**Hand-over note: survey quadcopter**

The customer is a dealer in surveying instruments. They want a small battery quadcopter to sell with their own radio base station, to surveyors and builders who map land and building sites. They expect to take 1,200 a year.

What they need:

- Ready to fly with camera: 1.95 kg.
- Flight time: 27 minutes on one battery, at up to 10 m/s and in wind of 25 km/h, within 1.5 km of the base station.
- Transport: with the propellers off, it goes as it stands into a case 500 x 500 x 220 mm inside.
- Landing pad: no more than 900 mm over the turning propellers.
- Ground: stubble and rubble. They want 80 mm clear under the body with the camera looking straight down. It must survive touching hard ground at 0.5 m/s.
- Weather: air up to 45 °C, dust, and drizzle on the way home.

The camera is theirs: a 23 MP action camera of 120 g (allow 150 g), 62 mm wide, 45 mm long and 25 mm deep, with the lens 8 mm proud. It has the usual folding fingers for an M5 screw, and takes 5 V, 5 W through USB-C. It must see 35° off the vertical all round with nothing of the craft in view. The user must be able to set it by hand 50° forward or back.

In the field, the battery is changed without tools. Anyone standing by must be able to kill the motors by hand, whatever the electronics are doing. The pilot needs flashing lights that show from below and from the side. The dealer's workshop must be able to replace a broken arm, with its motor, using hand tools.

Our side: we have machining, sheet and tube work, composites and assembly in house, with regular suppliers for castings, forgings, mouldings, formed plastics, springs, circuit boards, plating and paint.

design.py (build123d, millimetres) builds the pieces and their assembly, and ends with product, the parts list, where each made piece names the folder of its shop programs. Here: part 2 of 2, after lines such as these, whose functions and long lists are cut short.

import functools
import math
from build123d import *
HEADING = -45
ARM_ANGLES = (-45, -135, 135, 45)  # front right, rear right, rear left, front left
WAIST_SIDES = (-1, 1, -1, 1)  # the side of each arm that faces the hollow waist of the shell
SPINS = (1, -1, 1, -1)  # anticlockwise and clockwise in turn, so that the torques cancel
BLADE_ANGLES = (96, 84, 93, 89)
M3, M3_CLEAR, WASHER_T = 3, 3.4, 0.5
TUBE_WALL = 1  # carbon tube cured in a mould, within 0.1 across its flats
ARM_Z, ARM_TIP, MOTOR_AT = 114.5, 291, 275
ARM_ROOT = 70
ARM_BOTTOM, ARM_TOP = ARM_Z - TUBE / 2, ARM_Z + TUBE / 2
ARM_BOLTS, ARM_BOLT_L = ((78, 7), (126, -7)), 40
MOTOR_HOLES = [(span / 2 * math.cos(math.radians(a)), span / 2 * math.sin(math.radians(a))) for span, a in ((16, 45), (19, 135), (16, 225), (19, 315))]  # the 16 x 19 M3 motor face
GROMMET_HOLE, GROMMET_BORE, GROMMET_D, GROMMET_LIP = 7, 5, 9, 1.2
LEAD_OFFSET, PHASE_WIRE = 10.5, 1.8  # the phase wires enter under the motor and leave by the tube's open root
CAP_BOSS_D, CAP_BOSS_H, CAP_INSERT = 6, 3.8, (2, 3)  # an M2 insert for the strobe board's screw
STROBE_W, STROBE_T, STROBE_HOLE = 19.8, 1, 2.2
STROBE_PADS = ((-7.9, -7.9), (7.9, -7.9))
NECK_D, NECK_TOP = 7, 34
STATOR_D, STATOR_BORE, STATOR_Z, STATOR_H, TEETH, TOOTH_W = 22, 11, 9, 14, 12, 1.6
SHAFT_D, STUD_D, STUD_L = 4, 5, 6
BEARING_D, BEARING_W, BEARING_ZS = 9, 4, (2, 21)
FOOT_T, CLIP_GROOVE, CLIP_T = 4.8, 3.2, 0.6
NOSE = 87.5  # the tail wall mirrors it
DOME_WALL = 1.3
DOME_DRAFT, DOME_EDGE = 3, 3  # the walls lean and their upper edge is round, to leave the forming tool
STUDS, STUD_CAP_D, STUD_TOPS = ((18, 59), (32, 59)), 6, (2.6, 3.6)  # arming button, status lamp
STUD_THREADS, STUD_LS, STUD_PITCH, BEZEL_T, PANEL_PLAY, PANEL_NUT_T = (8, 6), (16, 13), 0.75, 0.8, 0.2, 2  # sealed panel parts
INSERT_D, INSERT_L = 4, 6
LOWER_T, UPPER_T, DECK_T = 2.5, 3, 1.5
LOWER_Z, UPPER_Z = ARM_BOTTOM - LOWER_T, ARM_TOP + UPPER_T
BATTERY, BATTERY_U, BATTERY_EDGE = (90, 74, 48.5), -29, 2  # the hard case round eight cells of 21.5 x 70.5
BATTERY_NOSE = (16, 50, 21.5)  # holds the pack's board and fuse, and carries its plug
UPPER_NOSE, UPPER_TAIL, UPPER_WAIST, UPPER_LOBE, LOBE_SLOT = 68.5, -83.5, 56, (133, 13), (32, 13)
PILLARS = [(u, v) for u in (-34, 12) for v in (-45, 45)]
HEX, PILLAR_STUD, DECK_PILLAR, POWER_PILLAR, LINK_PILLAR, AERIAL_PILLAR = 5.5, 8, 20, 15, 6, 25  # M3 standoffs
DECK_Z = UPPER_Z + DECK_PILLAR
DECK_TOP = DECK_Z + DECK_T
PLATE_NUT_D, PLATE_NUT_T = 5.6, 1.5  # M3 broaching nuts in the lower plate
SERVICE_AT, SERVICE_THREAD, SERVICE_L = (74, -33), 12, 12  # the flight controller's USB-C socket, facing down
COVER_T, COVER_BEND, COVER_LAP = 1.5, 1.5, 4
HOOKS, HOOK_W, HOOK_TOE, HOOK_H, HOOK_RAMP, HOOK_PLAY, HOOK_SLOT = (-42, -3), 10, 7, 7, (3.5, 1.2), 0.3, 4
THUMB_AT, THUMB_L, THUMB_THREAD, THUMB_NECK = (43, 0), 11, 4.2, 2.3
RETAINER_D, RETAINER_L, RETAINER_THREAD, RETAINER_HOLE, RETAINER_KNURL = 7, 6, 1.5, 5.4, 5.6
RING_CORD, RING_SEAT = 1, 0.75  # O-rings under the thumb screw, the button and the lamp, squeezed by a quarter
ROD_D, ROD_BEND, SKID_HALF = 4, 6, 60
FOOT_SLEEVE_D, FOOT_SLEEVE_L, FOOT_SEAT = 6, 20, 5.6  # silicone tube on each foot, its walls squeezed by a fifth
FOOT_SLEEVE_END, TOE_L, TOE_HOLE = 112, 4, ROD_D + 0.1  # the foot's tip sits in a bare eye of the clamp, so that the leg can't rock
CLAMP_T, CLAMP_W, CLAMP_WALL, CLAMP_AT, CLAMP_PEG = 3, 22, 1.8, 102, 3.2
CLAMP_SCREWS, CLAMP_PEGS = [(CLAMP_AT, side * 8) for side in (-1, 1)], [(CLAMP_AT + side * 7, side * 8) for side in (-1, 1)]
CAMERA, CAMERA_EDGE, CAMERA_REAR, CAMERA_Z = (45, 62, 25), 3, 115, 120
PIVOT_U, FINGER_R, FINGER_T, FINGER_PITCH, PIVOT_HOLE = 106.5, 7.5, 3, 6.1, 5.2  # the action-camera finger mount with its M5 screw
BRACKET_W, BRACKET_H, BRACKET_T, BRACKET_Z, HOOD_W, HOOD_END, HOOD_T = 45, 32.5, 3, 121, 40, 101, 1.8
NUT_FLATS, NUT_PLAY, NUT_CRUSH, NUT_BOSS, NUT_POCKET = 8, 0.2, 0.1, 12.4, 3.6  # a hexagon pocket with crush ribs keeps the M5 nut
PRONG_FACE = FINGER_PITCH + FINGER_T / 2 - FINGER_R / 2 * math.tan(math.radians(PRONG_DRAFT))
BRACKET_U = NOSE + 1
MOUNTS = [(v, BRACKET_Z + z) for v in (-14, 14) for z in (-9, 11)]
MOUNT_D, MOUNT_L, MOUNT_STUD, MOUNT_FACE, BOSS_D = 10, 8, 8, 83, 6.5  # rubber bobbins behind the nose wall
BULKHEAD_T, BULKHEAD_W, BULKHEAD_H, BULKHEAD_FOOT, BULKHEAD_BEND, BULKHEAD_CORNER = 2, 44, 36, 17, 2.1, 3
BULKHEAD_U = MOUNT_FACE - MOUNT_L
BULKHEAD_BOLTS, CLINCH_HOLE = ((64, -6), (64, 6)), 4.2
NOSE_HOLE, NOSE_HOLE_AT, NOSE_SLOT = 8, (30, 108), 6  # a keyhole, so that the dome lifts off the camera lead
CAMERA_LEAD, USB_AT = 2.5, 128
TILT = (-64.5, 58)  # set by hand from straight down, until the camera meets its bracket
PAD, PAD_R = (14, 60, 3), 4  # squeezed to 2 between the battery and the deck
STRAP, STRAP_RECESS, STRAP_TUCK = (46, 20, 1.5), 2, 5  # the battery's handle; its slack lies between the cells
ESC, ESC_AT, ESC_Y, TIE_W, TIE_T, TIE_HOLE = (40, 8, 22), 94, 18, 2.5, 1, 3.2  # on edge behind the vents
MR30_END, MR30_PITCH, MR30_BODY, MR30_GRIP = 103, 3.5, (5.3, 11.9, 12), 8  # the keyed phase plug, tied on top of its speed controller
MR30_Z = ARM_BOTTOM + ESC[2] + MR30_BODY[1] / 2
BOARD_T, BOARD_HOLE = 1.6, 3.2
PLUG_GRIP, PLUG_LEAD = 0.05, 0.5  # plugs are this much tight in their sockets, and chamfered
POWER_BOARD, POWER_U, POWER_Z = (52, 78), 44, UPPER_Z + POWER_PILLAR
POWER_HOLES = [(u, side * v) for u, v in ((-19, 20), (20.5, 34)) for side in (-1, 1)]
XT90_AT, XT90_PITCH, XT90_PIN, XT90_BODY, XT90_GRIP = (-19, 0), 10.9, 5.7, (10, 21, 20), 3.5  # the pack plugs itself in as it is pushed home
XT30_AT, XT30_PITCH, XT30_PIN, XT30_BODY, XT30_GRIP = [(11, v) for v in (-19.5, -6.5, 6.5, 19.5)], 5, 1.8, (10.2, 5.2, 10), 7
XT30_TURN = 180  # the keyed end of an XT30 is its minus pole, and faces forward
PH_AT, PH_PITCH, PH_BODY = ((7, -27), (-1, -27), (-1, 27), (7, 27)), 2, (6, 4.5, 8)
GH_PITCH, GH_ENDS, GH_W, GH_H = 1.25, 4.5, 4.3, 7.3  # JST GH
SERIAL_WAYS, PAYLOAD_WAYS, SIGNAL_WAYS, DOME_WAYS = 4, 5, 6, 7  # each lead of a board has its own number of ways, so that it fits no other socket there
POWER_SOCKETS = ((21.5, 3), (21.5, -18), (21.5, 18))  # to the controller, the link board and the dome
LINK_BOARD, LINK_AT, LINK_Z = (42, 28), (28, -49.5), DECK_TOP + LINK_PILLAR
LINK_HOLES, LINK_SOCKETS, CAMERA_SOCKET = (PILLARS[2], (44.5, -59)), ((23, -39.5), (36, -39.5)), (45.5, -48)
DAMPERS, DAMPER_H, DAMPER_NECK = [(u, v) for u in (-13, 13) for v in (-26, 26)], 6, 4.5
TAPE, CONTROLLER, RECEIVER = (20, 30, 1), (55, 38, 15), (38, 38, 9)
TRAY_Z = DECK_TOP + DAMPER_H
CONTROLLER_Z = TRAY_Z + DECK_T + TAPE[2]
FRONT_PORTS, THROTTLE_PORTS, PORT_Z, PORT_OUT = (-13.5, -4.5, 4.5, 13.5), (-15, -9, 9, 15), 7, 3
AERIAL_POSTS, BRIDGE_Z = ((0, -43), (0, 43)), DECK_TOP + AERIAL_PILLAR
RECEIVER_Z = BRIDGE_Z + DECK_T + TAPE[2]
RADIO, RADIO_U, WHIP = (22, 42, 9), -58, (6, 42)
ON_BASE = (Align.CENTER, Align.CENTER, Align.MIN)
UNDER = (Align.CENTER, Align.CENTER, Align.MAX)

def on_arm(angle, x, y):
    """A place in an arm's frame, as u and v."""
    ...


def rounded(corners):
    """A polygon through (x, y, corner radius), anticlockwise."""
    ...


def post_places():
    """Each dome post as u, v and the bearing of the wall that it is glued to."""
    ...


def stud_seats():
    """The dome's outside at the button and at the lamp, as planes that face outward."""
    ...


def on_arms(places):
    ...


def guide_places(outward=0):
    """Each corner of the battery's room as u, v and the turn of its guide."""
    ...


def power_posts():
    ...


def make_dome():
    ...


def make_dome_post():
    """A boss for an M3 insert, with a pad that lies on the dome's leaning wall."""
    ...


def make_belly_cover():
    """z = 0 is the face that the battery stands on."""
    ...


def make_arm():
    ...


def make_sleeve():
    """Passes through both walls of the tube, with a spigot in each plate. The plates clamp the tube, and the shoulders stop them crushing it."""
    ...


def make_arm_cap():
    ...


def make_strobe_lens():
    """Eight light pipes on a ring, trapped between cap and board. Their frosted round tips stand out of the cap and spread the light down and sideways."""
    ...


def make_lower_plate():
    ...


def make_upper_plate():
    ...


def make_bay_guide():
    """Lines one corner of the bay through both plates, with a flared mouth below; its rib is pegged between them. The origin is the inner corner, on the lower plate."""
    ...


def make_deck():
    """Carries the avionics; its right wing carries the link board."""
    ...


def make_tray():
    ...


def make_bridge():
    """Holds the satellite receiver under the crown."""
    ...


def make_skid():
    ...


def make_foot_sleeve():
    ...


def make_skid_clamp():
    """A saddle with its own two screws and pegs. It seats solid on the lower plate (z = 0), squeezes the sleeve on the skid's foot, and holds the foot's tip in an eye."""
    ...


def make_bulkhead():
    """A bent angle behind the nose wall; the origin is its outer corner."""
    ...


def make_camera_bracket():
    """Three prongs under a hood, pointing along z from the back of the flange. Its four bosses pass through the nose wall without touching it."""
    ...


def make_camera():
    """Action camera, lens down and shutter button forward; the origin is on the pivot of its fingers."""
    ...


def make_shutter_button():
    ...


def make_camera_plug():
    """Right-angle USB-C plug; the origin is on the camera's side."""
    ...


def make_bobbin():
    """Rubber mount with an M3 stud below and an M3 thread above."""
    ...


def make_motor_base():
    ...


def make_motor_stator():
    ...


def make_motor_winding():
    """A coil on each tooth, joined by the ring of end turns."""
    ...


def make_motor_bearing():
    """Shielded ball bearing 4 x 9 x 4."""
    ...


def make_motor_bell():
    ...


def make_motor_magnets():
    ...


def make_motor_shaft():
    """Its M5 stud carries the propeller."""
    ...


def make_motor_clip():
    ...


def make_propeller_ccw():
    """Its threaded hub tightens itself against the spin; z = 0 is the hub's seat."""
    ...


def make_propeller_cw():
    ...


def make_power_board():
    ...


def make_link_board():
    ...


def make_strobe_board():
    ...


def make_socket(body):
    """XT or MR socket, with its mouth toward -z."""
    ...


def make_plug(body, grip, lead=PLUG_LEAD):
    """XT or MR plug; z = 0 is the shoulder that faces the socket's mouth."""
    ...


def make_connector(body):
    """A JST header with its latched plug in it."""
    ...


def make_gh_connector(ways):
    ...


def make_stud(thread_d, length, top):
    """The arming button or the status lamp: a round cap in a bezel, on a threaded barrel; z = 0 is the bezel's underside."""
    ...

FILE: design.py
def make_service_socket():
    """USB-C panel socket; z = 0 is the underside of its flange."""
    with BuildPart() as socket:
        Cylinder(SERVICE_THREAD / 2 + 1.5, 1.2, align=ON_BASE)
        Cylinder(SERVICE_THREAD / 2, SERVICE_L, align=UNDER)
        with BuildSketch(Plane.XY.offset(1.2)):
            SlotOverall(8.4, 2.6)
        extrude(amount=-6.2, mode=Mode.SUBTRACT)
    return socket.part


def make_speed_controller():
    with BuildPart() as sleeved:
        Box(*ESC, align=ON_BASE)
        fillet(sleeved.edges().filter_by(Axis.X), 1.5)
        with Locations(*[(x, side * ESC[1] / 2, ESC[2] / 2) for x in (-11, 11) for side in (-1, 1)]):
            Box(12, 1, ESC[2] - 7, mode=Mode.SUBTRACT)
    return sleeved.part


def make_cable_tie():
    """Round a speed controller and its phase socket, and through the lower plate; z = 0 is the top of the plate."""
    right = [(ESC[1] / 2, -LOWER_T), (ESC[1] / 2, ESC[2]), (MR30_BODY[0] / 2, ESC[2] + MR30_BODY[1])]
    with BuildPart() as tie:
        with BuildSketch(Plane.YZ):
            held = Polygon(*right, *[(-y, z) for y, z in reversed(right)], align=None)
            offset(amount=TIE_T)
            add(held, mode=Mode.SUBTRACT)
        extrude(amount=TIE_W / 2, both=True)
        with Locations((0, ESC[1] / 2, ESC[2] - 6)):
            Box(4.5, 3.5, 4.5, align=(Align.CENTER, Align.MIN, Align.CENTER))
    return tie.part


def make_battery():
    """Eight 21700 cells lying across the craft in two layers, in a hard case whose round shoulders lead it into the bay."""
    (length, width, height), (nose, nose_w, nose_h) = BATTERY, BATTERY_NOSE
    with BuildPart() as pack:
        with BuildSketch(Plane.XZ):
            add(rounded([(-length / 2, 0, 3), (length / 2, 0, 3), (length / 2, height, 8), (-length / 2, height, 8)]))
        extrude(amount=width / 2, both=True)
        fillet(pack.faces().filter_by(Plane.XZ).edges(), BATTERY_EDGE)
        with BuildSketch():
            with Locations((length / 2, 0)):
                RectangleRounded(2 * nose, nose_w, 3)
        extrude(amount=nose_h)
        with Locations((length / 2 + nose, 0, nose_h / 2)):  # charging and balancing socket
            Box(12, 18, 5, mode=Mode.SUBTRACT)
        Box(STRAP[0] + 4, STRAP[1] + 4, 2 * STRAP_RECESS, mode=Mode.SUBTRACT)
        with Locations((0, 0, STRAP_RECESS)):
            add(make_strap(), mode=Mode.SUBTRACT)
        with Locations((0, 0, -3)):  # a scoop between the middle cells lets a fingertip under the handle
            Cylinder(8, width - 14, rotation=(90, 0, 0), mode=Mode.SUBTRACT)
    return pack.part


def make_battery_pad():
    with BuildPart() as pad:
        with BuildSketch():
            RectangleRounded(*PAD[:2], PAD_R)
        extrude(amount=PAD[2])
    return pad.part


def make_strap():
    """The battery's webbing handle, with its ends bonded into the case. It lies flat in its recess (z = 0 is the floor), and pulls out into a loop for two fingers."""
    with BuildPart() as strap:
        Box(*STRAP, align=UNDER)
        with GridLocations(STRAP[0] - STRAP[2], 0, 2, 1):
            Box(STRAP[2], STRAP[1], STRAP_TUCK, align=ON_BASE)
    return strap.part


def make_flight_controller():
    length, width, height = CONTROLLER
    with BuildPart() as case:
        with BuildSketch():
            RectangleRounded(length, width, 2)
        extrude(amount=height)
        chamfer(case.edges().group_by(Axis.Z)[-1], 1.2)
        with Locations(*[(length / 2, v, PORT_Z) for v in FRONT_PORTS], (-length / 2, 0, PORT_Z)):
            Box(2 * PORT_OUT, 8.5, 4)
        with Locations(*[(-length / 2, v, PORT_Z) for v in THROTTLE_PORTS]):
            Box(2 * PORT_OUT, 2.6, 7.6)
        with Locations((0, -width / 2, PORT_Z)):  # slot of the log card
            Box(12, 4, 1.5, mode=Mode.SUBTRACT)
    return case.part


def make_receiver():
    """Satellite receiver and compass under a ceramic patch aerial."""
    with BuildPart() as receiver:
        with BuildSketch():
            RectangleRounded(*RECEIVER[:2], 5)
        extrude(amount=RECEIVER[2] - 4)
        with BuildSketch():
            RectangleRounded(25, 25, 2)
        extrude(amount=RECEIVER[2])
        with Locations((RECEIVER[0] / 2, FRONT_PORTS[3], 2.5)):
            Box(2 * PORT_OUT, 8.5, 4)
    return receiver.part


def make_radio():
    with BuildPart() as radio:
        Box(*RADIO, align=ON_BASE)
        fillet(radio.edges().filter_by(Axis.Z), 2)
        with Locations(Plane((0, -RADIO[1] / 2, RADIO[2] / 2), z_dir=(0, -1, 0))):
            Cylinder(4, 9, align=ON_BASE)
            Cone(WHIP[0] / 2, WHIP[0] / 2 - 0.7, WHIP[1], align=ON_BASE)
        with Locations((0, RADIO[1] / 2, RADIO[2] / 2)):
            Box(8.5, 2 * PORT_OUT, 4)
    return radio.part


def make_tape():
    with BuildPart() as tape:
        Box(*TAPE, align=ON_BASE)
    return tape.part


def make_damper():
    """Hollow silicone ball with a neck and lip at each end; z = 0 is the top of the deck."""
    with BuildPart() as damper:
        Cylinder(4.5, DAMPER_H, align=ON_BASE)
        fillet(damper.edges().filter_by(GeomType.CIRCLE), 1.5)
        with Locations((0, 0, DAMPER_H / 2)):
            Cylinder(DAMPER_NECK / 2, DAMPER_H + 2 * DECK_T)
        with Locations((0, 0, -DECK_T - 0.6), (0, 0, DAMPER_H + DECK_T + 0.6)):
            Cylinder(3.2, 1.2)
        Hole(1.2)
    return damper.part


def make_grommet(hole, bore, wall):
    """z = 0 is the middle of the wall that it sits in."""
    with BuildPart() as grommet:
        Cylinder(hole / 2, wall)
        with Locations(*[(0, 0, side * (wall + GROMMET_LIP) / 2) for side in (-1, 1)]):
            Cylinder((hole + GROMMET_D - GROMMET_HOLE) / 2, GROMMET_LIP)
        Hole(bore / 2)
    return grommet.part


# ---------------------------------------------------------------- Fasteners


def make_button_screw(length):
    with BuildPart() as screw:
        with BuildSketch(Plane.XZ):
            with BuildLine():
                Polyline((1.15, 1.65), (0, 1.65), (0, -length), (1.15, -length), (M3 / 2, 0.35 - length), (M3 / 2, 0), (2.85, 0), (2.85, 0.25))
                RadiusArc((2.85, 0.25), (1.15, 1.65), -3)
            make_face()
        revolve(axis=Axis.Z)
        with BuildSketch(Plane.XY.offset(1.65)):
            RegularPolygon(1, 6, major_radius=False)
        extrude(amount=-1, mode=Mode.SUBTRACT)
    return screw.part


def make_cap_screw(d, length, head, key):
    with BuildPart() as screw:
        Cylinder(head / 2, d, align=ON_BASE)
        Cylinder(d / 2, length, align=UNDER)
        chamfer([screw.edges().sort_by(Axis.Z)[k] for k in (0, -1)], d / 10)
        with BuildSketch(Plane.XY.offset(d)):
            RegularPolygon(key / 2, 6, major_radius=False)
        extrude(amount=-0.55 * d, mode=Mode.SUBTRACT)
    return screw.part


def make_arm_bolt():
    """M3 cap screw with a captive washer; z = 0 is the washer's underside."""
    with BuildPart() as bolt:
        with Locations((0, 0, WASHER_T)):
            add(make_cap_screw(M3, ARM_BOLT_L, 5.5, 2.5))
        Cylinder(3.5, WASHER_T, align=ON_BASE)
    return bolt.part


def make_arm_nut():
    with BuildPart() as nut:
        add(make_nut(M3, HEX, 3, 1.6))
        Cylinder(4, 0.8, align=ON_BASE)
        Hole(M3 / 2)
    return nut.part


def make_thumb_screw():
    """Threaded at its tip only: behind the thread its neck slides in the retainer."""
    with BuildPart() as screw:
        Cylinder(6, 2.5, align=ON_BASE)
        with PolarLocations(6, 24):
            Cylinder(0.35, 2.5, align=ON_BASE, mode=Mode.SUBTRACT)
        Cylinder(M3 / 2, RING_SEAT, align=UNDER)
        Cylinder(THUMB_NECK / 2, THUMB_L, align=UNDER)
        with Locations((0, 0, -THUMB_L)):
            Cylinder(M3 / 2, THUMB_THREAD, align=ON_BASE)
        chamfer(screw.edges().sort_by(Axis.Z)[0], 0.4)
    return screw.part


def make_thumb_retainer():
    """Its knurled shank is clinched in the belly cover (z = 0 is the cover's top). The screw's thread draws back into it, and stops on the thread at its far end."""
    with BuildPart() as retainer:
        Cylinder(RETAINER_KNURL / 2, COVER_T, align=UNDER)
        with Locations((0, 0, -COVER_T)):
            Cylinder(RETAINER_D / 2, RETAINER_L - COVER_T, align=UNDER)
        Hole(M3 / 2)
        Hole(M3_CLEAR / 2, RETAINER_L - RETAINER_THREAD)
    return retainer.part


def make_o_ring(bore):
    with BuildPart() as ring:
        Torus((bore + RING_CORD) / 2, RING_CORD / 2)
    return ring.part


def make_nut(d, flats, height, collar=0):
    with BuildPart() as nut:
        with BuildSketch():
            RegularPolygon(flats / 2, 6, major_radius=False)
        extrude(amount=height)
        if collar:
            Cylinder(flats / 2 - 0.2, height + collar, align=ON_BASE)
        Hole(d / 2)
    return nut.part


def make_clinch_nut():
    with BuildPart() as nut:
        Cylinder(3.15, 1.5, align=ON_BASE)
        Cylinder(CLINCH_HOLE / 2, 0.9, align=UNDER)
        Hole(M3 / 2)
    return nut.part


def make_plate_nut():
    """Broaching nut: its knurled shank cuts into the laminate."""
    with BuildPart() as nut:
        Cylinder(PLATE_NUT_D / 2, PLATE_NUT_T, align=ON_BASE)
        Cylinder((CLINCH_HOLE + NUT_CRUSH) / 2, PLATE_NUT_T, align=UNDER)
        Hole(M3 / 2)
    return nut.part


def make_insert(d, length):
    with BuildPart() as insert:
        Cylinder((d + 1) / 2, length, align=UNDER)
        Hole(d / 2)
    return insert.part


def tapped_depth(length):
    return min(length - 1, 8)


def make_standoff(length):
    with BuildPart() as standoff:
        with BuildSketch():
            RegularPolygon(HEX / 2, 6, major_radius=False)
        extrude(amount=length)
        with Locations((0, 0, length)):
            Hole(M3 / 2, tapped_depth(length))
        Cylinder(M3 / 2, PILLAR_STUD, align=UNDER)
    return standoff.part


# ---------------------------------------------------------------- Places

CRAFT = Rot(0, 0, HEADING)
ARMS = [CRAFT * Rot(0, 0, angle) for angle in ARM_ANGLES]
MOTORS = [arm * Pos(MOTOR_AT, 0, ARM_TOP) for arm in ARMS]
CAPS = [arm * Pos(ARM_TIP, 0, ARM_Z) * Rot(90, 90, 0) for arm in ARMS]
PIVOT = CRAFT * Pos(PIVOT_U, 0, CAMERA_Z)
SEATS = [Pos(0, 0, ARM_BOTTOM) * seat.location for seat in stud_seats()]
FLIP, FORWARD = Rot(180, 0, 0), Rot(0, 90, 0)


def at(places, z):
    return [CRAFT * Pos(u, v, z) for u, v, *_ in places]


def on_power(places, z=0):
    return at([(POWER_U + u, v) for u, v in places], POWER_Z + z)


def on_mounts(u):
    return [CRAFT * Pos(u, v, z) * FORWARD for v, z in MOUNTS]


def world(point):
    """A point or a direction of the craft, in the frame of the floor."""
    return [round(c, 3) for c in Vector(*point).rotate(Axis.Z, HEADING)]


# ---------------------------------------------------------------- Harness


def lead(d, finish, *corners, last_on="frame"):
    """A wire along straight runs, bent to a little over three diameters at each corner."""
    points = [Vector(*c) for c in corners]
    ways = [(b - a).normalized() for a, b in zip(points, points[1:])]
    stops = [(points[0], ways[0])]
    for corner, into, out in zip(points[1:], ways, ways[1:]):
        reach = 3.3 * d * math.tan(math.radians(into.get_angle(out)) / 2)
        stops += [(corner - into * reach, into), (corner + out * reach, out)]
    stops = [s for s, before in zip(stops, [None, *stops]) if not before or (s[0] - before[0]).length > 1]
    if (stops[-1][0] - points[-1]).length < 1:
        stops.pop()
    through = [["frame", world(p), world(way)] for p, way in stops]
    return {"d": d, "finish": f"{finish} rubber", "through": [*through, [last_on, world(points[-1]), world(ways[-1])]]}


def rotor_leads(k):
    """Power, throttle, phases and strobe wires of one arm."""
    angle, side = ARM_ANGLES[k], WAIST_SIDES[k]
    front, left = abs(angle) < 90, math.copysign(1, angle)
    inner, outer, esc_y = ESC_AT - ESC[0] / 2, ESC_AT + ESC[0] / 2, side * ESC_Y

    def along(x, y, z):
        return (*on_arm(angle, x, y), z)

    wires = []
    for pin, z, colour in ((-1, ARM_BOTTOM + 7, "red"), (1, ARM_BOTTOM + 3.8, "black")):
        u, v = POWER_U + XT30_AT[k][0] + pin * XT30_PITCH / 2, XT30_AT[k][1]
        run = [along(inner - 13, esc_y, z)] if front else [(38, left * 29, z), (26, left * 55, z), along(inner - 14, esc_y, z)]
        wires.append(lead(2.8, colour, (u, v, POWER_Z - XT30_BODY[2] - XT30_GRIP), (u, v, z), *run, along(inner, esc_y, z)))
    low, high, port = ARM_BOTTOM + 10.5, CONTROLLER_Z + PORT_Z, -CONTROLLER[0] / 2 - PORT_OUT
    riser = (-10 if front else -18, left * (UPPER_WAIST + 3))
    behind, v = port - (8 if front else 13), left * THROTTLE_PORTS[3 if front else 2]
    wires.append(lead(1.6, "white", along(inner, esc_y, low), along(inner - 7, esc_y, low), (*riser, low), (*riser, high), (behind, left * 31, high), (behind, v, high), (port, v, high)))
    for row, (turn, colour) in enumerate(((180, "yellow"), (60, "red"), (300, "black"))):
        pin, pad, loop = MR30_Z + (1 - row) * MR30_PITCH, ARM_BOTTOM + 4.5 + row * MR30_PITCH, outer + 12 - 2.5 * row
        wires.append(lead(PHASE_WIRE, colour, along(outer, esc_y, pad), along(loop, esc_y, pad), along(loop, esc_y, pin), along(MR30_END, esc_y, pin)))
        x, y, z = MOTOR_AT - LEAD_OFFSET + 1.1 * math.cos(math.radians(turn)), 1.1 * math.sin(math.radians(turn)), ARM_Z + 3.5 - 2 * row
        wires.append(lead(PHASE_WIRE, colour, along(MR30_END - MR30_BODY[2] - MR30_GRIP, esc_y, pin), along(inner - 2, esc_y, pin), along(ARM_ROOT - 9, side * 14, z),
                          along(ARM_ROOT - 9, 0, z), along(outer, 0, z), along(x, y, z), along(x, y, ARM_TOP + STATOR_Z - 2.6)))
    for pin, (y, up), colour in zip((1, -1), STROBE_PADS, ("red", "black")):
        u, v, z, lane = POWER_U + PH_AT[k][0] + pin * PH_PITCH / 2, PH_AT[k][1], ARM_TOP - 5 + 0.6 * pin, math.copysign(0.6, y)
        run = [] if front else [(27, left * 50.5, z), (-38, left * 50.5, z), (-44, left * 47, z)]
        wires.append(lead(1, colour, (u, v, POWER_Z - PH_BODY[2]), (u, v, z), *(run or [along(ARM_ROOT - 6, lane, z)]), along(ARM_ROOT + 2, lane, z), along(135, lane, z), along(150, y, z),
                          along(175, y, ARM_Z + up), along(ARM_TIP - CAP_BOSS_H - STROBE_T, y, ARM_Z + up)))
    return wires


def stud_leads():
    """The button's four-core lead and the lamp's two wires, with a loop that lets the dome lift far enough to unplug them from the power board."""
    wires, u, top = [], POWER_U + POWER_SOCKETS[2][0], POWER_Z + BOARD_T + GH_H
    for k, d, colour, pole, pin, out, z in ((0, 2, "grey", 0, -1.5, 0, 148), (1, 1, "black", -1, 2, 3, 151), (1, 1, "red", 1, 3, 4.5, 152.5)):
        tail, bend = ((SEATS[k] * Pos(0, 0, RING_SEAT - STUD_LS[k] - more)).position + Vector(0, 0.8 * pole, 0) for more in (0, 8))
        v, over = POWER_SOCKETS[2][1] + pin * GH_PITCH, top + 8 - 2.5 * k
        wires.append(lead(d, colour, tail, bend, (58 + out, 70 + out, z), (76 + out, 54 + out, z), (u - 8 + 2 * out, v + 12, over), (u, v, over), (u, v, top)))
    return wires


def centre_leads():
    """The multicore leads between the boards."""
    nose, port_z = CONTROLLER[0] / 2 + PORT_OUT, CONTROLLER_Z + PORT_Z
    power = [(POWER_U + u, v) for u, v in POWER_SOCKETS]
    power_top, link_top = POWER_Z + BOARD_T + GH_H, LINK_Z + BOARD_T + GH_H
    aerial_z, radio_z, camera_z, usb_v = RECEIVER_Z + 2.5, DECK_TOP + TAPE[2] + RADIO[2] / 2, LINK_Z + BOARD_T + GH_W / 2, CAMERA[1] / 2 + 3.5
    (to_link, to_service, to_power, to_receiver), (hole_v, hole_z), arch = FRONT_PORTS, NOSE_HOLE_AT, link_top + 6.7
    return [
        lead(2, "black", (*power[0], power_top), (*power[0], port_z), (nose, to_power, port_z)),
        lead(2, "black", (*power[1], power_top), (*power[1], arch - 2), (*LINK_SOCKETS[1], arch), (*LINK_SOCKETS[1], link_top)),
        lead(2, "black", (*LINK_SOCKETS[0], link_top), (*LINK_SOCKETS[0], arch), (nose + 11, -30, arch), (nose + 11, to_link, port_z), (nose, to_link, port_z)),
        lead(2, "black", (RECEIVER[0] / 2 + PORT_OUT, to_receiver, aerial_z), (nose + 8, to_receiver, aerial_z), (nose + 8, to_receiver, port_z), (nose, to_receiver, port_z)),
        lead(2, "black", (RADIO_U, RADIO[1] / 2 + PORT_OUT, radio_z), (RADIO_U, 33, radio_z), (RADIO_U + 4, 33, port_z + 5), (RADIO_U + 6, 0, port_z), (-nose, 0, port_z)),
        lead(2.5, "black", (*SERVICE_AT, LOWER_Z + SERVICE_L), (*SERVICE_AT, power_top), (55, -24, power_top + 1), (47, to_service, port_z), (nose, to_service, port_z)),
        *stud_leads(),
        lead(CAMERA_LEAD, "black", (CAMERA_SOCKET[0] - 2 + GH_H, CAMERA_SOCKET[1], camera_z), (72, CAMERA_SOCKET[1], camera_z), (75, hole_v, camera_z - 3), (75, hole_v, hole_z),
             (NOSE + 8, hole_v, hole_z), (PIVOT_U, usb_v, CAMERA_Z), (USB_AT - 7, usb_v, CAMERA_Z), last_on="camera"),
    ]


# ---------------------------------------------------------------- Order of assembly


def copies(name, first, last=None):
    return [f"{name}-{k}" for k in range(first, (last or first) + 1)]


def put(names, way=None, travel=30):
    return {"put": names, "from": world(way), "travel": travel} if way else {"put": names}


SKID_FEET = ((3, 4), (1, 2))  # the arms that each skid hangs under
POWER_HEADERS, LINK_HEADERS = ["Signal connector-1", "Payload connector-1", "Dome connector-1"], ["Serial connector-1", "Payload connector-2", "Camera connector-1"]
UP, DOWN, AHEAD, ASTERN = (0, 0, 1), (0, 0, -1), (1, 0, 0), (-1, 0, 0)


def turning_parts(k):
    return [f"Motor {part}-{k}" for part in ("bell", "magnets", "shaft", "clip")]


def outward(k):
    return (*on_arm(ARM_ANGLES[k - 1], 1, 0), 0)


def inward(k):
    return [-c for c in outward(k)]


def arm_group(k):
    """An arm with its motor and strobe is built on the bench, and is the spare part."""
    motor = [f"Motor base-{k}", f"Motor stator-{k}", f"Motor winding-{k}", *copies("Motor bearing", 2 * k - 1, 2 * k), *turning_parts(k)]
    return [
        {"group": f"strobe {k}", "steps": [put([f"Arm cap-{k}"]), *[put([f"{part}-{k}"], inward(k), 20) for part in ("Cap insert", "Strobe lens", "Strobe board", "Strobe screw")]]},
        {"group": f"arm {k}", "steps": [
            put([f"Arm-{k}"]), put([f"Grommet-{k}"], UP, 10), put(motor, UP, 15), put(copies("Motor screw", 4 * k - 3, 4 * k), DOWN, 35), put([f"@strobe {k}"], outward(k), 20)]},
    ]


def stud_steps(stud, name, seat):
    out = (seat * Pos(0, 0, 1)).position - seat.position
    return [put([f"{name} seal-1"], out, 10), put([f"{stud}-1"], out, 20), put([f"{name} nut-1"], -out, 18)]


def assembly_order():
    sockets = ["Battery socket-1", *copies("Motor socket", 1, 4), *copies("Strobe connector", 1, 4)]
    return [
        *[group for k in range(1, 5) for group in arm_group(k)],
        {"group": "bulkhead", "steps": [put(["Bulkhead-1"]), put(copies("Bulkhead nut", 1, 2), UP, 40), put(copies("Bobbin", 1, 4), AHEAD, 12), put(copies("Bobbin nut", 1, 4), ASTERN, 25)]},
        {"group": "power board", "steps": [put(["Power board-1"]), put(POWER_HEADERS, UP, 10), put(sockets, DOWN, 10), put(copies("Motor plug", 1, 4), DOWN, 20)]},
        {"group": "upper plate", "steps": [put(["Upper plate-1"]), put([*copies("Power pillar", 1, 4), *copies("Deck pillar", 1, 4)], UP, 10), put(copies("Pillar nut", 1, 8), DOWN, 10)]},
        {"group": "link board", "steps": [put(["Link board-1"]), put(LINK_HEADERS, UP, 10)]},
        {"group": "deck", "steps": [
            put(["Deck-1"]), put(["Battery pad-1"], DOWN, 10), put(copies("Damper", 1, 4), UP, 15), put([*copies("Aerial pillar", 1, 2), "Link pillar-2"], UP, 10),
            put(copies("Pillar nut", 9, 11), DOWN, 10), put(["Tray-1"], UP), put([*copies("Foam tape", 1, 2), "Foam tape-4"], UP), put(["Flight controller-1", "Radio-1"], UP)]},
        {"group": "dome", "steps": [
            put(["Dome-1"]), put(copies("Dome post", 1, 4), DOWN, 20), put(copies("Insert", 1, 4), DOWN, 10),
            *stud_steps("Arming button", "Button", SEATS[0]), *stud_steps("Status lamp", "Lamp", SEATS[1])]},
        *[{"group": f"skid {k}", "steps": [put([f"Skid-{k}"]), *[put([f"{part}-{n}"], outward(n), 35) for n in feet for part in ("Foot sleeve", "Skid clamp")]]} for k, feet in enumerate(SKID_FEET, 1)],
        {"group": "cover", "steps": [put(["Belly cover-1"]), put(["Thumb retainer-1"], DOWN, 10)]},
        {"group": "thumb screw", "steps": [put(["Thumb screw-1"]), put(["Thumb ring-1"], UP, 12)]},
        put(["Lower plate-1"]), put(copies("Plate nut", 1, 9), UP, 10), put(["Service socket-1"], DOWN, 15), put(["Service nut-1"], UP, 15),
        put(copies("Speed controller", 1, 4), UP), put(copies("Phase socket", 1, 4), UP), {"put": copies("Cable tie", 1, 4), "in_place": "tied"},
        put([*copies("Sleeve", 1, 8), *copies("Bay guide", 1, 4)], UP, 10), *[put([f"@arm {k}"], UP, 40) for k in range(1, 5)], put(["@upper plate"], UP, 40),
        *[step for k in range(1, 9) for step in (put([f"Arm bolt-{k}"], DOWN, 45), put([f"Arm nut-{k}"], UP, 15))],
        *[put([f"Phase plug-{k}"], inward(k), 8) for k in range(1, 5)],
        put(["@bulkhead"], AHEAD, 40), put(copies("Bulkhead screw", 1, 2), DOWN, 15),
        *[step for k, (first, last) in enumerate(SKID_FEET, 1) for step in (put([f"@skid {k}"], DOWN, 10), put(copies("Clamp screw", 2 * first - 1, 2 * last), DOWN, 15))],
        put(["@power board"], UP, 40), put(copies("Board screw", 1, 4), UP, 10),
        put(["@deck"], UP, 40), put([*copies("Deck screw", 1, 3), "Link pillar-1"], UP, 40), put(["@link board"], UP, 40), put(copies("Board screw", 5, 6), UP),
        put(["Bridge-1"], UP, 10), put(copies("Deck screw", 4, 5), UP, 10), put(["Foam tape-3"], UP, 10), put(["Satellite receiver-1"], UP, 10),
        {"group": "bracket", "steps": [put(["Camera bracket-1"]), put(["Pivot nut-1"], (0, 1, 0), 30)]},
        put(["@bracket"], AHEAD, 20), put(copies("Bracket screw", 1, 4), AHEAD, 40),
        put(["Camera-1", "Shutter button-1"], AHEAD), put(["Pivot screw-1"], (0, -1, 0), 45), put(["Camera plug-1"], (0, 1, 0), 15),
        put(["@dome"], UP, 100), put(copies("Dome screw", 1, 4), DOWN, 15), put(["Nose grommet-1"], AHEAD, 10),
        put(["Battery-1", "Battery plug-1", "Battery strap-1"], DOWN, 60),
        {"put": ["@cover"], "path": [world((HOOK_TOE, 0, 0)), world((0, 0, -15))]}, put(["@thumb screw"], DOWN, 15),
        put([*copies("Propeller CCW", 1, 2), *copies("Propeller CW", 1, 2)], UP, 15),
    ]


def made(folder, material, finish):
    return {"folder": folder, "material": material, "finish": finish}


def unit(name, material, finish, grams, *threads, **more):
    return {"bought": name, "material": material, "finish": finish, "grams": grams, **({"threads": list(threads)} if threads else {}), **more}


def thread(male, start, end, d=M3, pitch=0.5, x=0, y=0):
    return {"male": male, "d": d, "pitch": pitch, "from": [x, y, start], "to": [x, y, end]}


def standoff(length):
    return unit(f"hexagon standoff M3 x {length} male-female, aluminium", "aluminium", "aluminium", round(0.06 * length + 0.1, 1),
                thread(False, length, length - tapped_depth(length)), thread(True, 0, -PILLAR_STUD))


def panel_nut(d, pitch):
    return unit(f"panel nut M{d} x {pitch}, {d + 2} across flats", "brass", "nickel", round(0.07 * d, 1), thread(False, 0, PANEL_NUT_T, d, pitch))


if __name__ == "__main__":
    arm, sleeve, cap, strobe, skid, clamp, post = make_arm(), make_sleeve(), make_arm_cap(), make_strobe_board(), make_skid(), make_skid_clamp(), make_dome_post()
    base, stator, winding, bearing = make_motor_base(), make_motor_stator(), make_motor_winding(), make_motor_bearing()
    bell, magnets, shaft, clip = make_motor_bell(), make_motor_magnets(), make_motor_shaft(), make_motor_clip()
    ccw, cw, esc, tie, tape, damper, bobbin = make_propeller_ccw(), make_propeller_cw(), make_speed_controller(), make_cable_tie(), make_tape(), make_damper(), make_bobbin()
    short, medium, long = (make_button_screw(length) for length in (6, 8, 12))
    bolt, arm_nut, clinch, plate_nut, foot_sleeve = make_arm_bolt(), make_arm_nut(), make_clinch_nut(), make_plate_nut(), make_foot_sleeve()
    motor_screw, strobe_screw, lens, guide = make_cap_screw(M3, 5, 5.5, 2.5), make_cap_screw(2, 4, 3.8, 1.5), make_strobe_lens(), make_bay_guide()
    lock_nut, insert, cap_insert = make_nut(M3, HEX, 2.4, 1.6), make_insert(M3, INSERT_L), make_insert(*CAP_INSERT)
    deck_pillar, power_pillar, mr30_socket, mr30_plug = make_standoff(DECK_PILLAR), make_standoff(POWER_PILLAR), make_socket(MR30_BODY), make_plug(MR30_BODY, MR30_GRIP)
    link_pillar, aerial_pillar, grommet = make_standoff(LINK_PILLAR), make_standoff(AERIAL_PILLAR), make_grommet(GROMMET_HOLE, GROMMET_BORE, TUBE_WALL)
    xt30_socket, xt30_plug, ph = make_socket(XT30_BODY), make_plug(XT30_BODY, XT30_GRIP), make_connector(PH_BODY)
    serial_gh, payload_gh, signal_gh, dome_gh = (make_gh_connector(ways) for ways in (SERIAL_WAYS, PAYLOAD_WAYS, SIGNAL_WAYS, DOME_WAYS))
    power_sockets, link_sockets = [place * Rot(0, 0, 90) for place in on_power(POWER_SOCKETS, BOARD_T)], at(LINK_SOCKETS, LINK_Z + BOARD_T)
    hubs = [motor * Pos(0, 0, NECK_TOP) * Rot(0, 0, angle) for motor, angle in zip(MOTORS, BLADE_ANGLES)]
    escs = [place * Pos(ESC_AT, side * ESC_Y, ARM_BOTTOM) * Rot(0, 0, 90 - 90 * side) for place, side in zip(ARMS, WAIST_SIDES)]
    lean = (NOSE_HOLE_AT[1] - ARM_BOTTOM) * math.tan(math.radians(DOME_DRAFT))
    phases = [place * Pos(MR30_END, side * ESC_Y, MR30_Z) * Rot(90, 90, 0) for place, side in zip(ARMS, WAIST_SIDES)]
    (button, lamp), panel_nuts = (CRAFT * seat for seat in SEATS), [make_nut(d, d + 2, PANEL_NUT_T) for d in (*STUD_THREADS, SERVICE_THREAD)]
    pack, thumb, behind_dome = CRAFT * Pos(BATTERY_U, 0, LOWER_Z), CRAFT * Pos(*THUMB_AT, LOWER_Z), Pos(0, 0, -DOME_WALL - 0.1) * FLIP
    assembly = Compound(children=[
        CRAFT * Pos(0, 0, LOWER_Z) * make_lower_plate(),  # Lower plate-1
        CRAFT * Pos(0, 0, ARM_TOP) * make_upper_plate(),  # Upper plate-1
        *[place * Pos(0, 0, ARM_Z) * arm for place in ARMS],  # Arm
        *[place * sleeve for place in at(on_arms(ARM_BOLTS), ARM_BOTTOM)],  # Sleeve
        *[place * FLIP * bolt for place in at(on_arms(ARM_BOLTS), LOWER_Z)],  # Arm bolt
        *[place * arm_nut for place in at(on_arms(ARM_BOLTS), UPPER_Z)],  # Arm nut
        *[CRAFT * Pos(u, v, ARM_BOTTOM) * Rot(0, 0, turn) * guide for u, v, turn in guide_places()],  # Bay guide
        *[place * plate_nut for place in at([*on_arms(CLAMP_SCREWS), THUMB_AT], ARM_BOTTOM)],  # Plate nut
        *[CRAFT * Rot(0, 0, turn) * Pos(0, SKID_HALF, ROD_D / 2) * skid for turn in (0, 180)],  # Skid
        *[place * Pos(FOOT_SLEEVE_END, 0, LOWER_Z - FOOT_SEAT / 2) * FORWARD * foot_sleeve for place in ARMS],  # Foot sleeve
        *[place * Pos(0, 0, LOWER_Z) * clamp for place in ARMS],  # Skid clamp
        *[place * FLIP * medium for place in at(on_arms(CLAMP_SCREWS), LOWER_Z - CLAMP_T)],  # Clamp screw
        *[place * cap for place in CAPS],  # Arm cap
        *[place * lens for place in CAPS],  # Strobe lens
        *[place * Pos(0, 0, -CAP_BOSS_H - STROBE_T) * strobe for place in CAPS],  # Strobe board
        *[place * Pos(0, 0, -CAP_BOSS_H - STROBE_T) * FLIP * strobe_screw for place in CAPS],  # Strobe screw
        *[place * Pos(0, 0, -CAP_BOSS_H) * FLIP * cap_insert for place in CAPS],  # Cap insert
        *[place * Pos(-LEAD_OFFSET, 0, -TUBE_WALL / 2) * grommet for place in MOTORS],  # Grommet
        *[place * base for place in MOTORS],  # Motor base
        *[place * stator for place in MOTORS],  # Motor stator
        *[place * winding for place in MOTORS],  # Motor winding
        *[place * Pos(0, 0, z) * bearing for place in MOTORS for z in BEARING_ZS],  # Motor bearing
        *[place * bell for place in MOTORS],  # Motor bell
        *[place * magnets for place in MOTORS],  # Motor magnets
        *[place * shaft for place in MOTORS],  # Motor shaft
        *[place * clip for place in MOTORS],  # Motor clip

        *[place * Pos(x, y, -TUBE_WALL) * FLIP * motor_screw for place in MOTORS for x, y in MOTOR_HOLES],  # Motor screw
        *[place * ccw for place in hubs[::2]],  # Propeller CCW
        *[place * cw for place in hubs[1::2]],  # Propeller CW
        *[place * esc for place in escs],  # Speed controller
        *[place * tie for place in escs],  # Cable tie
        *[place * mr30_socket for place in phases],  # Phase socket
        *[place * Pos(0, 0, -MR30_BODY[2]) * mr30_plug for place in phases],  # Phase plug
        *[place * deck_pillar for place in at(PILLARS, UPPER_Z)],  # Deck pillar
        *[place * power_pillar for place in at(power_posts(), UPPER_Z)],  # Power pillar
        *[place * FLIP * lock_nut for place in at(power_posts() + PILLARS, ARM_TOP)],  # Pillar nut
        CRAFT * Pos(POWER_U, 0, POWER_Z) * make_power_board(),  # Power board-1
        *[place * short for place in on_power(POWER_HOLES, BOARD_T)],  # Board screw
        on_power([XT90_AT])[0] * make_socket(XT90_BODY),  # Battery socket-1
        at([(POWER_U + XT90_AT[0], 0)], LOWER_Z + BATTERY_NOSE[2] + XT90_GRIP)[0] * make_plug(XT90_BODY, XT90_GRIP, 2 * PLUG_LEAD),  # Battery plug-1
        *[place * Rot(0, 0, XT30_TURN) * xt30_socket for place in on_power(XT30_AT)],  # Motor socket
        *[place * Rot(0, 0, XT30_TURN) * xt30_plug for place in on_power(XT30_AT, -XT30_BODY[2])],  # Motor plug
        *[place * FLIP * ph for place in on_power(PH_AT)],  # Strobe connector
        power_sockets[0] * signal_gh,  # Signal connector-1
        power_sockets[1] * payload_gh,  # Payload connector-1
        power_sockets[2] * dome_gh,  # Dome connector-1
        CRAFT * Pos(0, 0, DECK_Z) * make_deck(),  # Deck-1
        *[place * short for place in at([p for p in PILLARS if p not in LINK_HOLES], DECK_TOP)],  # Deck screw
        *[place * damper for place in at(DAMPERS, DECK_TOP)],  # Damper
        CRAFT * Pos(0, 0, TRAY_Z) * make_tray(),  # Tray-1
        *[place * tape for place in at([(-12, 0), (12, 0)], TRAY_Z + DECK_T) + at([(0, 0)], BRIDGE_Z + DECK_T) + at([(RADIO_U, 0)], DECK_TOP)],  # Foam tape
        CRAFT * Pos(0, 0, CONTROLLER_Z) * make_flight_controller(),  # Flight controller-1
        CRAFT * Pos(RADIO_U, 0, DECK_TOP + TAPE[2]) * make_radio(),  # Radio-1
        *[place * aerial_pillar for place in at(AERIAL_POSTS, DECK_TOP)],  # Aerial pillar
        *[place * FLIP * lock_nut for place in at([*AERIAL_POSTS, LINK_HOLES[1]], DECK_Z)],  # Pillar nut
        CRAFT * Pos(0, 0, BRIDGE_Z) * make_bridge(),  # Bridge-1
        *[place * short for place in at(AERIAL_POSTS, BRIDGE_Z + DECK_T)],  # Deck screw
        CRAFT * Pos(0, 0, RECEIVER_Z) * make_receiver(),  # Satellite receiver-1
        *[place * link_pillar for place in at(LINK_HOLES, DECK_TOP)],  # Link pillar
        CRAFT * Pos(*LINK_AT, LINK_Z) * make_link_board(),  # Link board-1
        *[place * short for place in at(LINK_HOLES, LINK_Z + BOARD_T)],  # Board screw
        link_sockets[0] * serial_gh,  # Serial connector-1
        link_sockets[1] * payload_gh,  # Payload connector-2
        CRAFT * Pos(CAMERA_SOCKET[0] - 2, CAMERA_SOCKET[1], LINK_Z + BOARD_T + GH_W / 2) * Rot(90, 90, 0) * signal_gh,  # Camera connector-1
        button * Pos(0, 0, RING_SEAT) * make_stud(STUD_THREADS[0], STUD_LS[0], STUD_TOPS[0]),  # Arming button-1
        button * Pos(0, 0, RING_SEAT / 2) * make_o_ring(STUD_THREADS[0]),  # Button seal-1
        button * behind_dome * panel_nuts[0],  # Button nut-1
        lamp * Pos(0, 0, RING_SEAT) * make_stud(STUD_THREADS[1], STUD_LS[1], STUD_TOPS[1]),  # Status lamp-1
        lamp * Pos(0, 0, RING_SEAT / 2) * make_o_ring(STUD_THREADS[1]),  # Lamp seal-1
        lamp * behind_dome * panel_nuts[1],  # Lamp nut-1
        CRAFT * Pos(*SERVICE_AT, LOWER_Z) * FLIP * make_service_socket(),  # Service socket-1
        CRAFT * Pos(*SERVICE_AT, ARM_BOTTOM) * panel_nuts[2],  # Service nut-1
        CRAFT * Pos(BATTERY_U, 0, DECK_Z - PAD[2]) * make_battery_pad(),  # Battery pad-1
        pack * make_battery(),  # Battery-1
        pack * Pos(0, 0, STRAP_RECESS) * make_strap(),  # Battery strap-1
        CRAFT * Pos(0, 0, LOWER_Z) * make_belly_cover(),  # Belly cover-1
        thumb * make_thumb_retainer(),  # Thumb retainer-1
        thumb * Pos(0, 0, -RETAINER_L - RING_SEAT) * FLIP * make_thumb_screw(),  # Thumb screw-1
        thumb * Pos(0, 0, -RETAINER_L - RING_SEAT / 2) * make_o_ring(M3),  # Thumb ring-1
        CRAFT * Pos(0, 0, ARM_BOTTOM) * make_dome(),  # Dome-1
        *[CRAFT * Pos(u, v, ARM_BOTTOM) * Rot(0, 0, bearing_to) * post for u, v, bearing_to in post_places()],  # Dome post
        *[place * FLIP * insert for place in at(post_places(), ARM_BOTTOM)],  # Insert
        *[place * FLIP * medium for place in at(post_places(), LOWER_Z)],  # Dome screw
        CRAFT * Pos(NOSE - lean - DOME_WALL / 2, *NOSE_HOLE_AT) * Rot(0, 90 - DOME_DRAFT, 0) * make_grommet(NOSE_HOLE, CAMERA_LEAD, DOME_WALL),  # Nose grommet-1
        CRAFT * Pos(BULKHEAD_U, 0, ARM_BOTTOM) * make_bulkhead(),  # Bulkhead-1
        *[place * FLIP * medium for place in at(BULKHEAD_BOLTS, LOWER_Z)],  # Bulkhead screw
        *[place * clinch for place in at(BULKHEAD_BOLTS, ARM_BOTTOM + BULKHEAD_T)],  # Bulkhead nut
        *[place * bobbin for place in on_mounts(BULKHEAD_U)],  # Bobbin
        *[place * FLIP * lock_nut for place in on_mounts(BULKHEAD_U - BULKHEAD_T)],  # Bobbin nut
        CRAFT * Pos(BRACKET_U, 0, CAMERA_Z) * Rot(90, 90, 0) * make_camera_bracket(),  # Camera bracket-1
        *[place * long for place in on_mounts(BRACKET_U + BRACKET_T)],  # Bracket screw
        PIVOT * make_camera(),  # Camera-1
        PIVOT * make_shutter_button(),  # Shutter button-1
        CRAFT * Pos(USB_AT, CAMERA[1] / 2, CAMERA_Z) * make_camera_plug(),  # Camera plug-1
        PIVOT * Pos(0, -PRONG_FACE, 0) * Rot(90, 0, 0) * make_cap_screw(5, 22, 8.5, 4),  # Pivot screw-1
        PIVOT * Pos(0, PRONG_FACE, 0) * Rot(-90, 0, 0) * make_nut(5, NUT_FLATS, 4.7, 1.5),  # Pivot nut-1
    ])

    MOTOR = "brushless outrunner motor 2214, 880 rpm/V, 14.8 V, 15 A lasting and 22 A for 30 s, FEP leads through the base, in right- and left-hand threaded pairs"
    PACK = ("hard-case lithium-ion battery pack 4S2P 21700 of 50 A cells, 14.4 V 10000 mAh 100 A, with built-in XT90, handle, 150 A fuse link, "
            "and a charging socket behind its protection board, balancer and thermistor")
    CAMERA_UNIT = "action camera 23 MP, 5 V 5 W, powered and commanded through its USB-C port, with folding fingers"
    LAMINATE = "phenolic laminate"
    PROPELLERS = ("Propeller CCW-1", "Propeller CW-1", "Propeller CCW-2", "Propeller CW-2")
    ROTORS = ("front right rotor", "rear right rotor", "rear left rotor", "front left rotor")
    product = {
        "name": "Land-survey quadcopter",
        "yearly": 1200,
        "pieces": {
            "Lower plate": made("lower_plate", LAMINATE, "#5a5a57 plastic"),
            "Upper plate": made("upper_plate", LAMINATE, "#5a5a57 plastic"),
            "Deck": made("deck", LAMINATE, "#5a5a57 plastic"),
            "Tray": made("tray", LAMINATE, "#5a5a57 plastic"),
            "Bridge": made("bridge", LAMINATE, "#5a5a57 plastic"),
            "Arm": made("arm", "carbon fibre", "black plastic"),
            "Sleeve": made("sleeve", "aluminium 6061-T6", "aluminium"),
            "Arm cap": made("arm_cap", "PC", "white plastic"),
            "Strobe lens": made("strobe_lens", "PC", "clear"),
            "Bay guide": made("bay_guide", "PA6", "black plastic"),
            "Skid": made("skid", "stainless steel 304", "stainless steel"),
            "Skid clamp": made("skid_clamp", "PA6-GF30", "black plastic"),
            "Dome": made("dome", "ABS", "#7c7c77 paint"),
            "Dome post": made("dome_post", "ABS", "grey plastic"),
            "Belly cover": made("belly_cover", "aluminium 5052-H32", "aluminium"),
            "Bulkhead": made("bulkhead", "aluminium 5052-H32", "aluminium"),
            "Camera bracket": made("camera_bracket", "PA6-GF30", "#6a6a66 plastic"),
            "Battery pad": made("battery_pad", "foam", "black foam"),
            "Power board": made("power_board", "FR4", "green"),
            "Link board": made("link_board", "FR4", "green"),
            "Strobe board": made("strobe_board", "FR4", "white"),
            "Motor base": unit(MOTOR, "aluminium", "aluminium", 8, *[thread(False, 0, FOOT_T, x=x, y=y) for x, y in MOTOR_HOLES]),
            "Motor stator": unit(MOTOR, "steel", "blackened steel", 15),
            "Motor winding": unit(MOTOR, "copper", "copper", 11),
            "Motor bearing": unit(MOTOR, "steel", "steel", 1),
            "Motor bell": unit(MOTOR, "steel", "chrome", 12),
            "Motor magnets": unit(MOTOR, "steel", "nickel", 10),
            "Motor shaft": unit(MOTOR, "steel", "steel", 4, thread(True, NECK_TOP, NECK_TOP + STUD_L, STUD_D, 0.8)),
            "Motor clip": unit(MOTOR, "steel", "blackened steel", 0.1),
            "Propeller CCW": unit("propeller 10 x 4.5 anticlockwise, self-tightening hub with M5 right-hand metal insert", "PA6-GF30", "#50504e plastic", 13, thread(False, 0, STUD_L + 0.8, STUD_D, 0.8)),
            "Propeller CW": unit("propeller 10 x 4.5 clockwise, self-tightening hub with M5 left-hand metal insert", "PA6-GF30", "#50504e plastic", 13, thread(False, 0, STUD_L + 0.8, STUD_D, 0.8)),
            "Speed controller": unit("brushless speed controller 30 A, 2 to 4 cells, sleeved", "plastic", "black plastic", 21),
            "Battery": unit(PACK, "plastic", "#2456a8 plastic", 605),
            "Battery strap": unit(PACK, "fabric", "black fabric", 1.5, flexible=True),
            "Battery plug": unit(PACK, "PA6", "yellow plastic", 7),
            "Flight controller": unit("flight controller 5 V 2 W with gyroscopes, accelerometers, barometer, log card and USB port", "plastic", "black plastic", 37),
            "Satellite receiver": unit("satellite receiver 5 V 0.4 W with compass and patch aerial", "plastic", "#c9b79c plastic", 22),
            "Radio": unit("data radio 5 V 0.5 W, 18 dBm, with whip aerial", "plastic", "black plastic", 20),
            "Camera": unit(CAMERA_UNIT, "plastic", "#6a6a66 plastic", 120),
            "Shutter button": unit(CAMERA_UNIT, "plastic", "black plastic", 0.2),
            "Camera plug": unit("USB-C right-angle plug with 1.5 A source resistor, on a USB 2.0 lead", "plastic", "black plastic", 2),
            "Battery socket": unit("XT90 board socket, 90 A lasting and 120 A briefly", "PA6", "yellow plastic", 7),
            "Phase socket": unit("MR30 three-pole socket 30 A", "PA6", "yellow plastic", 1.2),
            "Phase plug": unit("MR30 three-pole plug 30 A", "PA6", "yellow plastic", 1.2),
            "Service socket": unit("USB-C panel socket M12 with lead", "plastic", "black plastic", 3, thread(True, 0, -SERVICE_L, SERVICE_THREAD, 1)),
            "Service nut": panel_nut(SERVICE_THREAD, 1),
            "Motor socket": unit("XT30 board socket 30 A", "PA6", "yellow plastic", 1),
            "Motor plug": unit("XT30 plug 30 A", "PA6", "yellow plastic", 1),
            "Strobe connector": unit("JST PH 2-way header with plug", "PA6", "white plastic", 0.3),
            "Serial connector": unit(f"JST GH {SERIAL_WAYS}-way upright header with plug", "PA6", "white plastic", 0.3),
            "Payload connector": unit(f"JST GH {PAYLOAD_WAYS}-way upright header with plug", "PA6", "white plastic", 0.4),
            "Signal connector": unit(f"JST GH {SIGNAL_WAYS}-way upright header with plug", "PA6", "white plastic", 0.4),
            "Dome connector": unit(f"JST GH {DOME_WAYS}-way upright header with plug", "PA6", "white plastic", 0.5),
            "Camera connector": unit(f"JST GH {SIGNAL_WAYS}-way side-entry header with plug", "PA6", "white plastic", 0.4),
            "Arming button": unit("latching push button M8, two poles, 30 V 0.5 A, IP67, with lead", "plastic", "grey plastic", 2, thread(True, 0, -STUD_LS[0] / 2, STUD_THREADS[0], STUD_PITCH)),
            "Status lamp": unit("panel LED M6, 2 V 10 mA, IP67, with lead", "plastic", "light grey plastic", 1, thread(True, 0, -STUD_LS[1] / 2, STUD_THREADS[1], STUD_PITCH)),
            "Button nut": panel_nut(STUD_THREADS[0], STUD_PITCH),
            "Lamp nut": panel_nut(STUD_THREADS[1], STUD_PITCH),
            "Button seal": {"bought": "ORING 8x1"},
            "Lamp seal": {"bought": "ORING 6x1"},
            "Foot sleeve": unit("silicone tube 4 x 6, cut to 20", "silicone", "black rubber", 0.4),
            "Damper": unit("silicone damper ball 9 x 6, pull-through", "silicone", "#3aa0d8 rubber", 0.5),
            "Bobbin": unit("anti-vibration bobbin mount 10 x 8 M3 male-female", "rubber", "black rubber", 2, thread(True, 0, -MOUNT_STUD), thread(False, MOUNT_L, MOUNT_L - 4.5)),
            "Grommet": unit("grommet 5 x 7 x 1", "rubber", "black rubber", 0.1),
            "Nose grommet": unit("split grommet 2.5 x 8, for panels of 1 to 1.5", "rubber", "black rubber", 0.2),
            "Foam tape": unit("double-sided foam mounting pad 20 x 30 x 1", "foam", "grey foam", 0.3),
            "Cable tie": unit("cable tie 2.5 x 140", "PA6", "black plastic", 0.3, flexible=True),
            "Deck pillar": standoff(DECK_PILLAR),
            "Power pillar": standoff(POWER_PILLAR),
            "Link pillar": standoff(LINK_PILLAR),
            "Aerial pillar": standoff(AERIAL_PILLAR),
            "Thumb screw": unit("captive knurled panel screw M3 x 11, with reduced shank", "stainless steel", "stainless steel", 2.5, thread(True, THUMB_THREAD - THUMB_L, -THUMB_L)),
            "Thumb retainer": unit("self-clinching retainer M3 x 6 for a captive screw", "aluminium", "aluminium", 0.5, thread(False, RETAINER_THREAD - RETAINER_L, -RETAINER_L)),
            "Thumb ring": {"bought": "ORING 3x1"},
            "Arm bolt": unit("socket cap screw M3 x 40 with captive washer", "steel", "blackened steel", 2.6, thread(True, WASHER_T + 18 - ARM_BOLT_L, WASHER_T - ARM_BOLT_L)),
            "Arm nut": unit("flanged nylon-insert lock nut DIN 6926 M3", "steel", "zinc steel", 0.6, thread(False, 0, 4.6)),
            "Plate nut": unit("broaching nut M3 for laminate", "steel", "zinc steel", 0.3, thread(False, -PLATE_NUT_T, PLATE_NUT_T)),
            "Bracket screw": {"bought": "ISO7380 M3x12"},
            **{name: {"bought": "ISO7380 M3x8"} for name in ("Dome screw", "Bulkhead screw", "Clamp screw")},
            **{name: {"bought": "ISO7380 M3x6"} for name in ("Deck screw", "Board screw")},
            **{name: {"bought": "ISO10511 M3"} for name in ("Pillar nut", "Bobbin nut")},
            "Bulkhead nut": {"bought": "CLINCH M3"},
            "Motor screw": {"bought": "ISO4762 M3x5"},
            "Strobe screw": {"bought": "ISO4762 M2x4"},
            "Cap insert": {"bought": "INSERT M2x3"},
            "Insert": {"bought": "INSERT M3x6"},
            "Pivot screw": {"bought": "ISO4762 M5x22"},
            "Pivot nut": {"bought": "ISO7040 M5"},
        },
        "bodies": {
            "frame": ["Lower plate-1"],
            **{rotor: [*turning_parts(k), propeller] for k, (rotor, propeller) in enumerate(zip(ROTORS, PROPELLERS), 1)},
            "camera": ["Camera-1", "Shutter button-1", "Camera plug-1"],
        },
        "joins": [
            *[join for k in range(1, 5) for join in (
                [f"Arm cap-{k}", f"Arm-{k}", "snap"], [f"Grommet-{k}", f"Arm-{k}", "snap"], [f"Phase plug-{k}", f"Phase socket-{k}", "press"],
                [f"Cable tie-{k}", f"Speed controller-{k}", "tie"], [f"Cable tie-{k}", f"Phase socket-{k}", "tie"], [f"Cable tie-{k}", "Lower plate-1", "tie"],
                [f"Dome post-{k}", "Dome-1", "glue"], [f"Insert-{k}", f"Dome post-{k}", "press"], [f"Cap insert-{k}", f"Arm cap-{k}", "press"],
                [f"Damper-{k}", "Deck-1", "snap"], [f"Damper-{k}", "Tray-1", "snap"],
                [f"Motor socket-{k}", "Power board-1", "solder"], [f"Motor plug-{k}", f"Motor socket-{k}", "press"], [f"Strobe connector-{k}", "Power board-1", "solder"])],
            *[[part, "Power board-1", "solder"] for part in POWER_HEADERS],
            *[[f"Foam tape-{k}", other, "glue"] for k, pair in enumerate([("Tray-1", "Flight controller-1")] * 2 + [("Bridge-1", "Satellite receiver-1"), ("Deck-1", "Radio-1")], 1) for other in pair],
            *[[part, "Link board-1", "solder"] for part in LINK_HEADERS],
            *[[f"Foot sleeve-{n}", f"Skid-{k}", "press"] for k, feet in enumerate(SKID_FEET, 1) for n in feet],
            *[[nut, "Bulkhead-1", "press"] for nut in copies("Bulkhead nut", 1, 2)],
            *[[nut, "Lower plate-1", "press"] for nut in copies("Plate nut", 1, 9)],
            ["Battery socket-1", "Power board-1", "solder"], ["Battery plug-1", "Battery socket-1", "press"], ["Camera plug-1", "Camera-1", "press"],
            ["Battery strap-1", "Battery-1", "glue"], ["Battery pad-1", "Deck-1", "glue"],
            ["Thumb retainer-1", "Belly cover-1", "press"], ["Pivot nut-1", "Camera bracket-1", "press"], ["Nose grommet-1", "Dome-1", "snap"],
        ],
        "joints": [
            *[{"name": rotor, "type": "hinge", "on": "frame", "moves": rotor, "at": list((motor * Pos(0, 0, STATOR_Z)).position), "axis": [0, 0, 1]} for rotor, motor in zip(ROTORS, MOTORS)],
            {"name": "camera tilt", "type": "hinge", "on": "frame", "moves": "camera", "at": list(PIVOT.position), "axis": world((0, -1, 0)), "range": list(TILT),
             "holds_by": ["Camera bracket-1", "Camera-1"]},
        ],
        "stops": [{"joint": "camera tilt", "at": end, "between": ["Camera-1", "Camera bracket-1"]} for end in TILT],
        # 880 rpm/V is 0.0109 N m per A: 15 A lasting and 22 A briefly; 7800 rpm under the propeller's load.
        "drives": [{"joint": rotor, "by": [f"Motor stator-{k}", f"Motor bell-{k}"], "rated": 0.16, "peak": 0.24, "speed": 7800 * 6, "brake": False} for k, rotor in enumerate(ROTORS, 1)],
        "tools": [{"on": "Camera bracket-1", "at": list(PIVOT.position), "payload_kg": 0.15}],
        "balances": True,
        # Rail 14.4 V (16.8 V full): 18 A in hover, 48 A at twice the weight, 60 A lasting and 88 A at open throttle.
        #   Pack, 100 A > XT90, 90 A > shunt on the power board. Only the pack's fuse link lies in this path: its protection board guards the charging socket, and can't open in flight.
        #   Each motor: switch transistor > XT30 > 16 AWG pair > 30 A speed controller > MR30 > three 18 AWG phases inside the tube.
        #   Stop: the latching arming button on the dome, its poles in parallel > four cores, in one seven-way plug with the lamp's two > the gates of those four transistors. Out, it cuts all drives with no processor between. The status lamp burns while they are live.
        #   Each speed controller takes its throttle lead from the flight controller, and stops when that signal ends. A lost radio link sends the craft home.
        #   Its braking is switched off, since that would unscrew the propeller. No brakes, encoders or fans.
        # Flight rail 5 V, 0.6 A: a step-down converter of its own on the power board, ahead of the stop.
        #   Flight controller: six-core lead with the current and voltage signals. It feeds the satellite receiver and the radio, each by a serial lead, and corrects the compass by that current.
        #   Its logs are read by USB at the service socket in the belly.
        # Payload rail 5 V, 3 A: a second step-down converter, behind a fuse.
        #   Each strobe, 0.22 A in flashes: switch transistor on the power board > JST PH > 26 AWG pair inside the tube.
        #   Link board: five-core lead from the power board with the strobe signal, and a four-core 3.3 V serial lead to the flight controller.
        #   Camera 1 A: resettable fuse and soft-start switch on the link board > USB lead through the nose grommet. The link board is its USB host, and fires and watches it.
        "cables": [*centre_leads(), *[wire for k in range(len(ARMS)) for wire in rotor_leads(k)]],
        "order": assembly_order(),
        "show": [
            {"light": True, "seconds": 0.5},
            {"move": {"camera tilt": 40}, "seconds": 0.8},
            {"move": {"camera tilt": 0, **{rotor: 360 * spin for rotor, spin in zip(ROTORS, SPINS)}}, "seconds": 1.2},
            {"move": {rotor: 3600 * spin for rotor, spin in zip(ROTORS, SPINS)}, "seconds": 3.5, "steady": True},
        ],
        "spec": {
            "grams": 1950,
            "volts": 14.4,
            "watts": 260,
            "run_hours": 0.45,
            # Thrust on each arm at open throttle, and the battery's push on the belly cover in a hard landing at 33 g.
            "loads": [*[{"on": f"Motor base-{k}", "newtons": 15, "way": [0, 0, 1]} for k in range(1, 5)], {"on": "Battery-1", "newtons": 200, "way": [0, 0, -1]}],
        },
    }
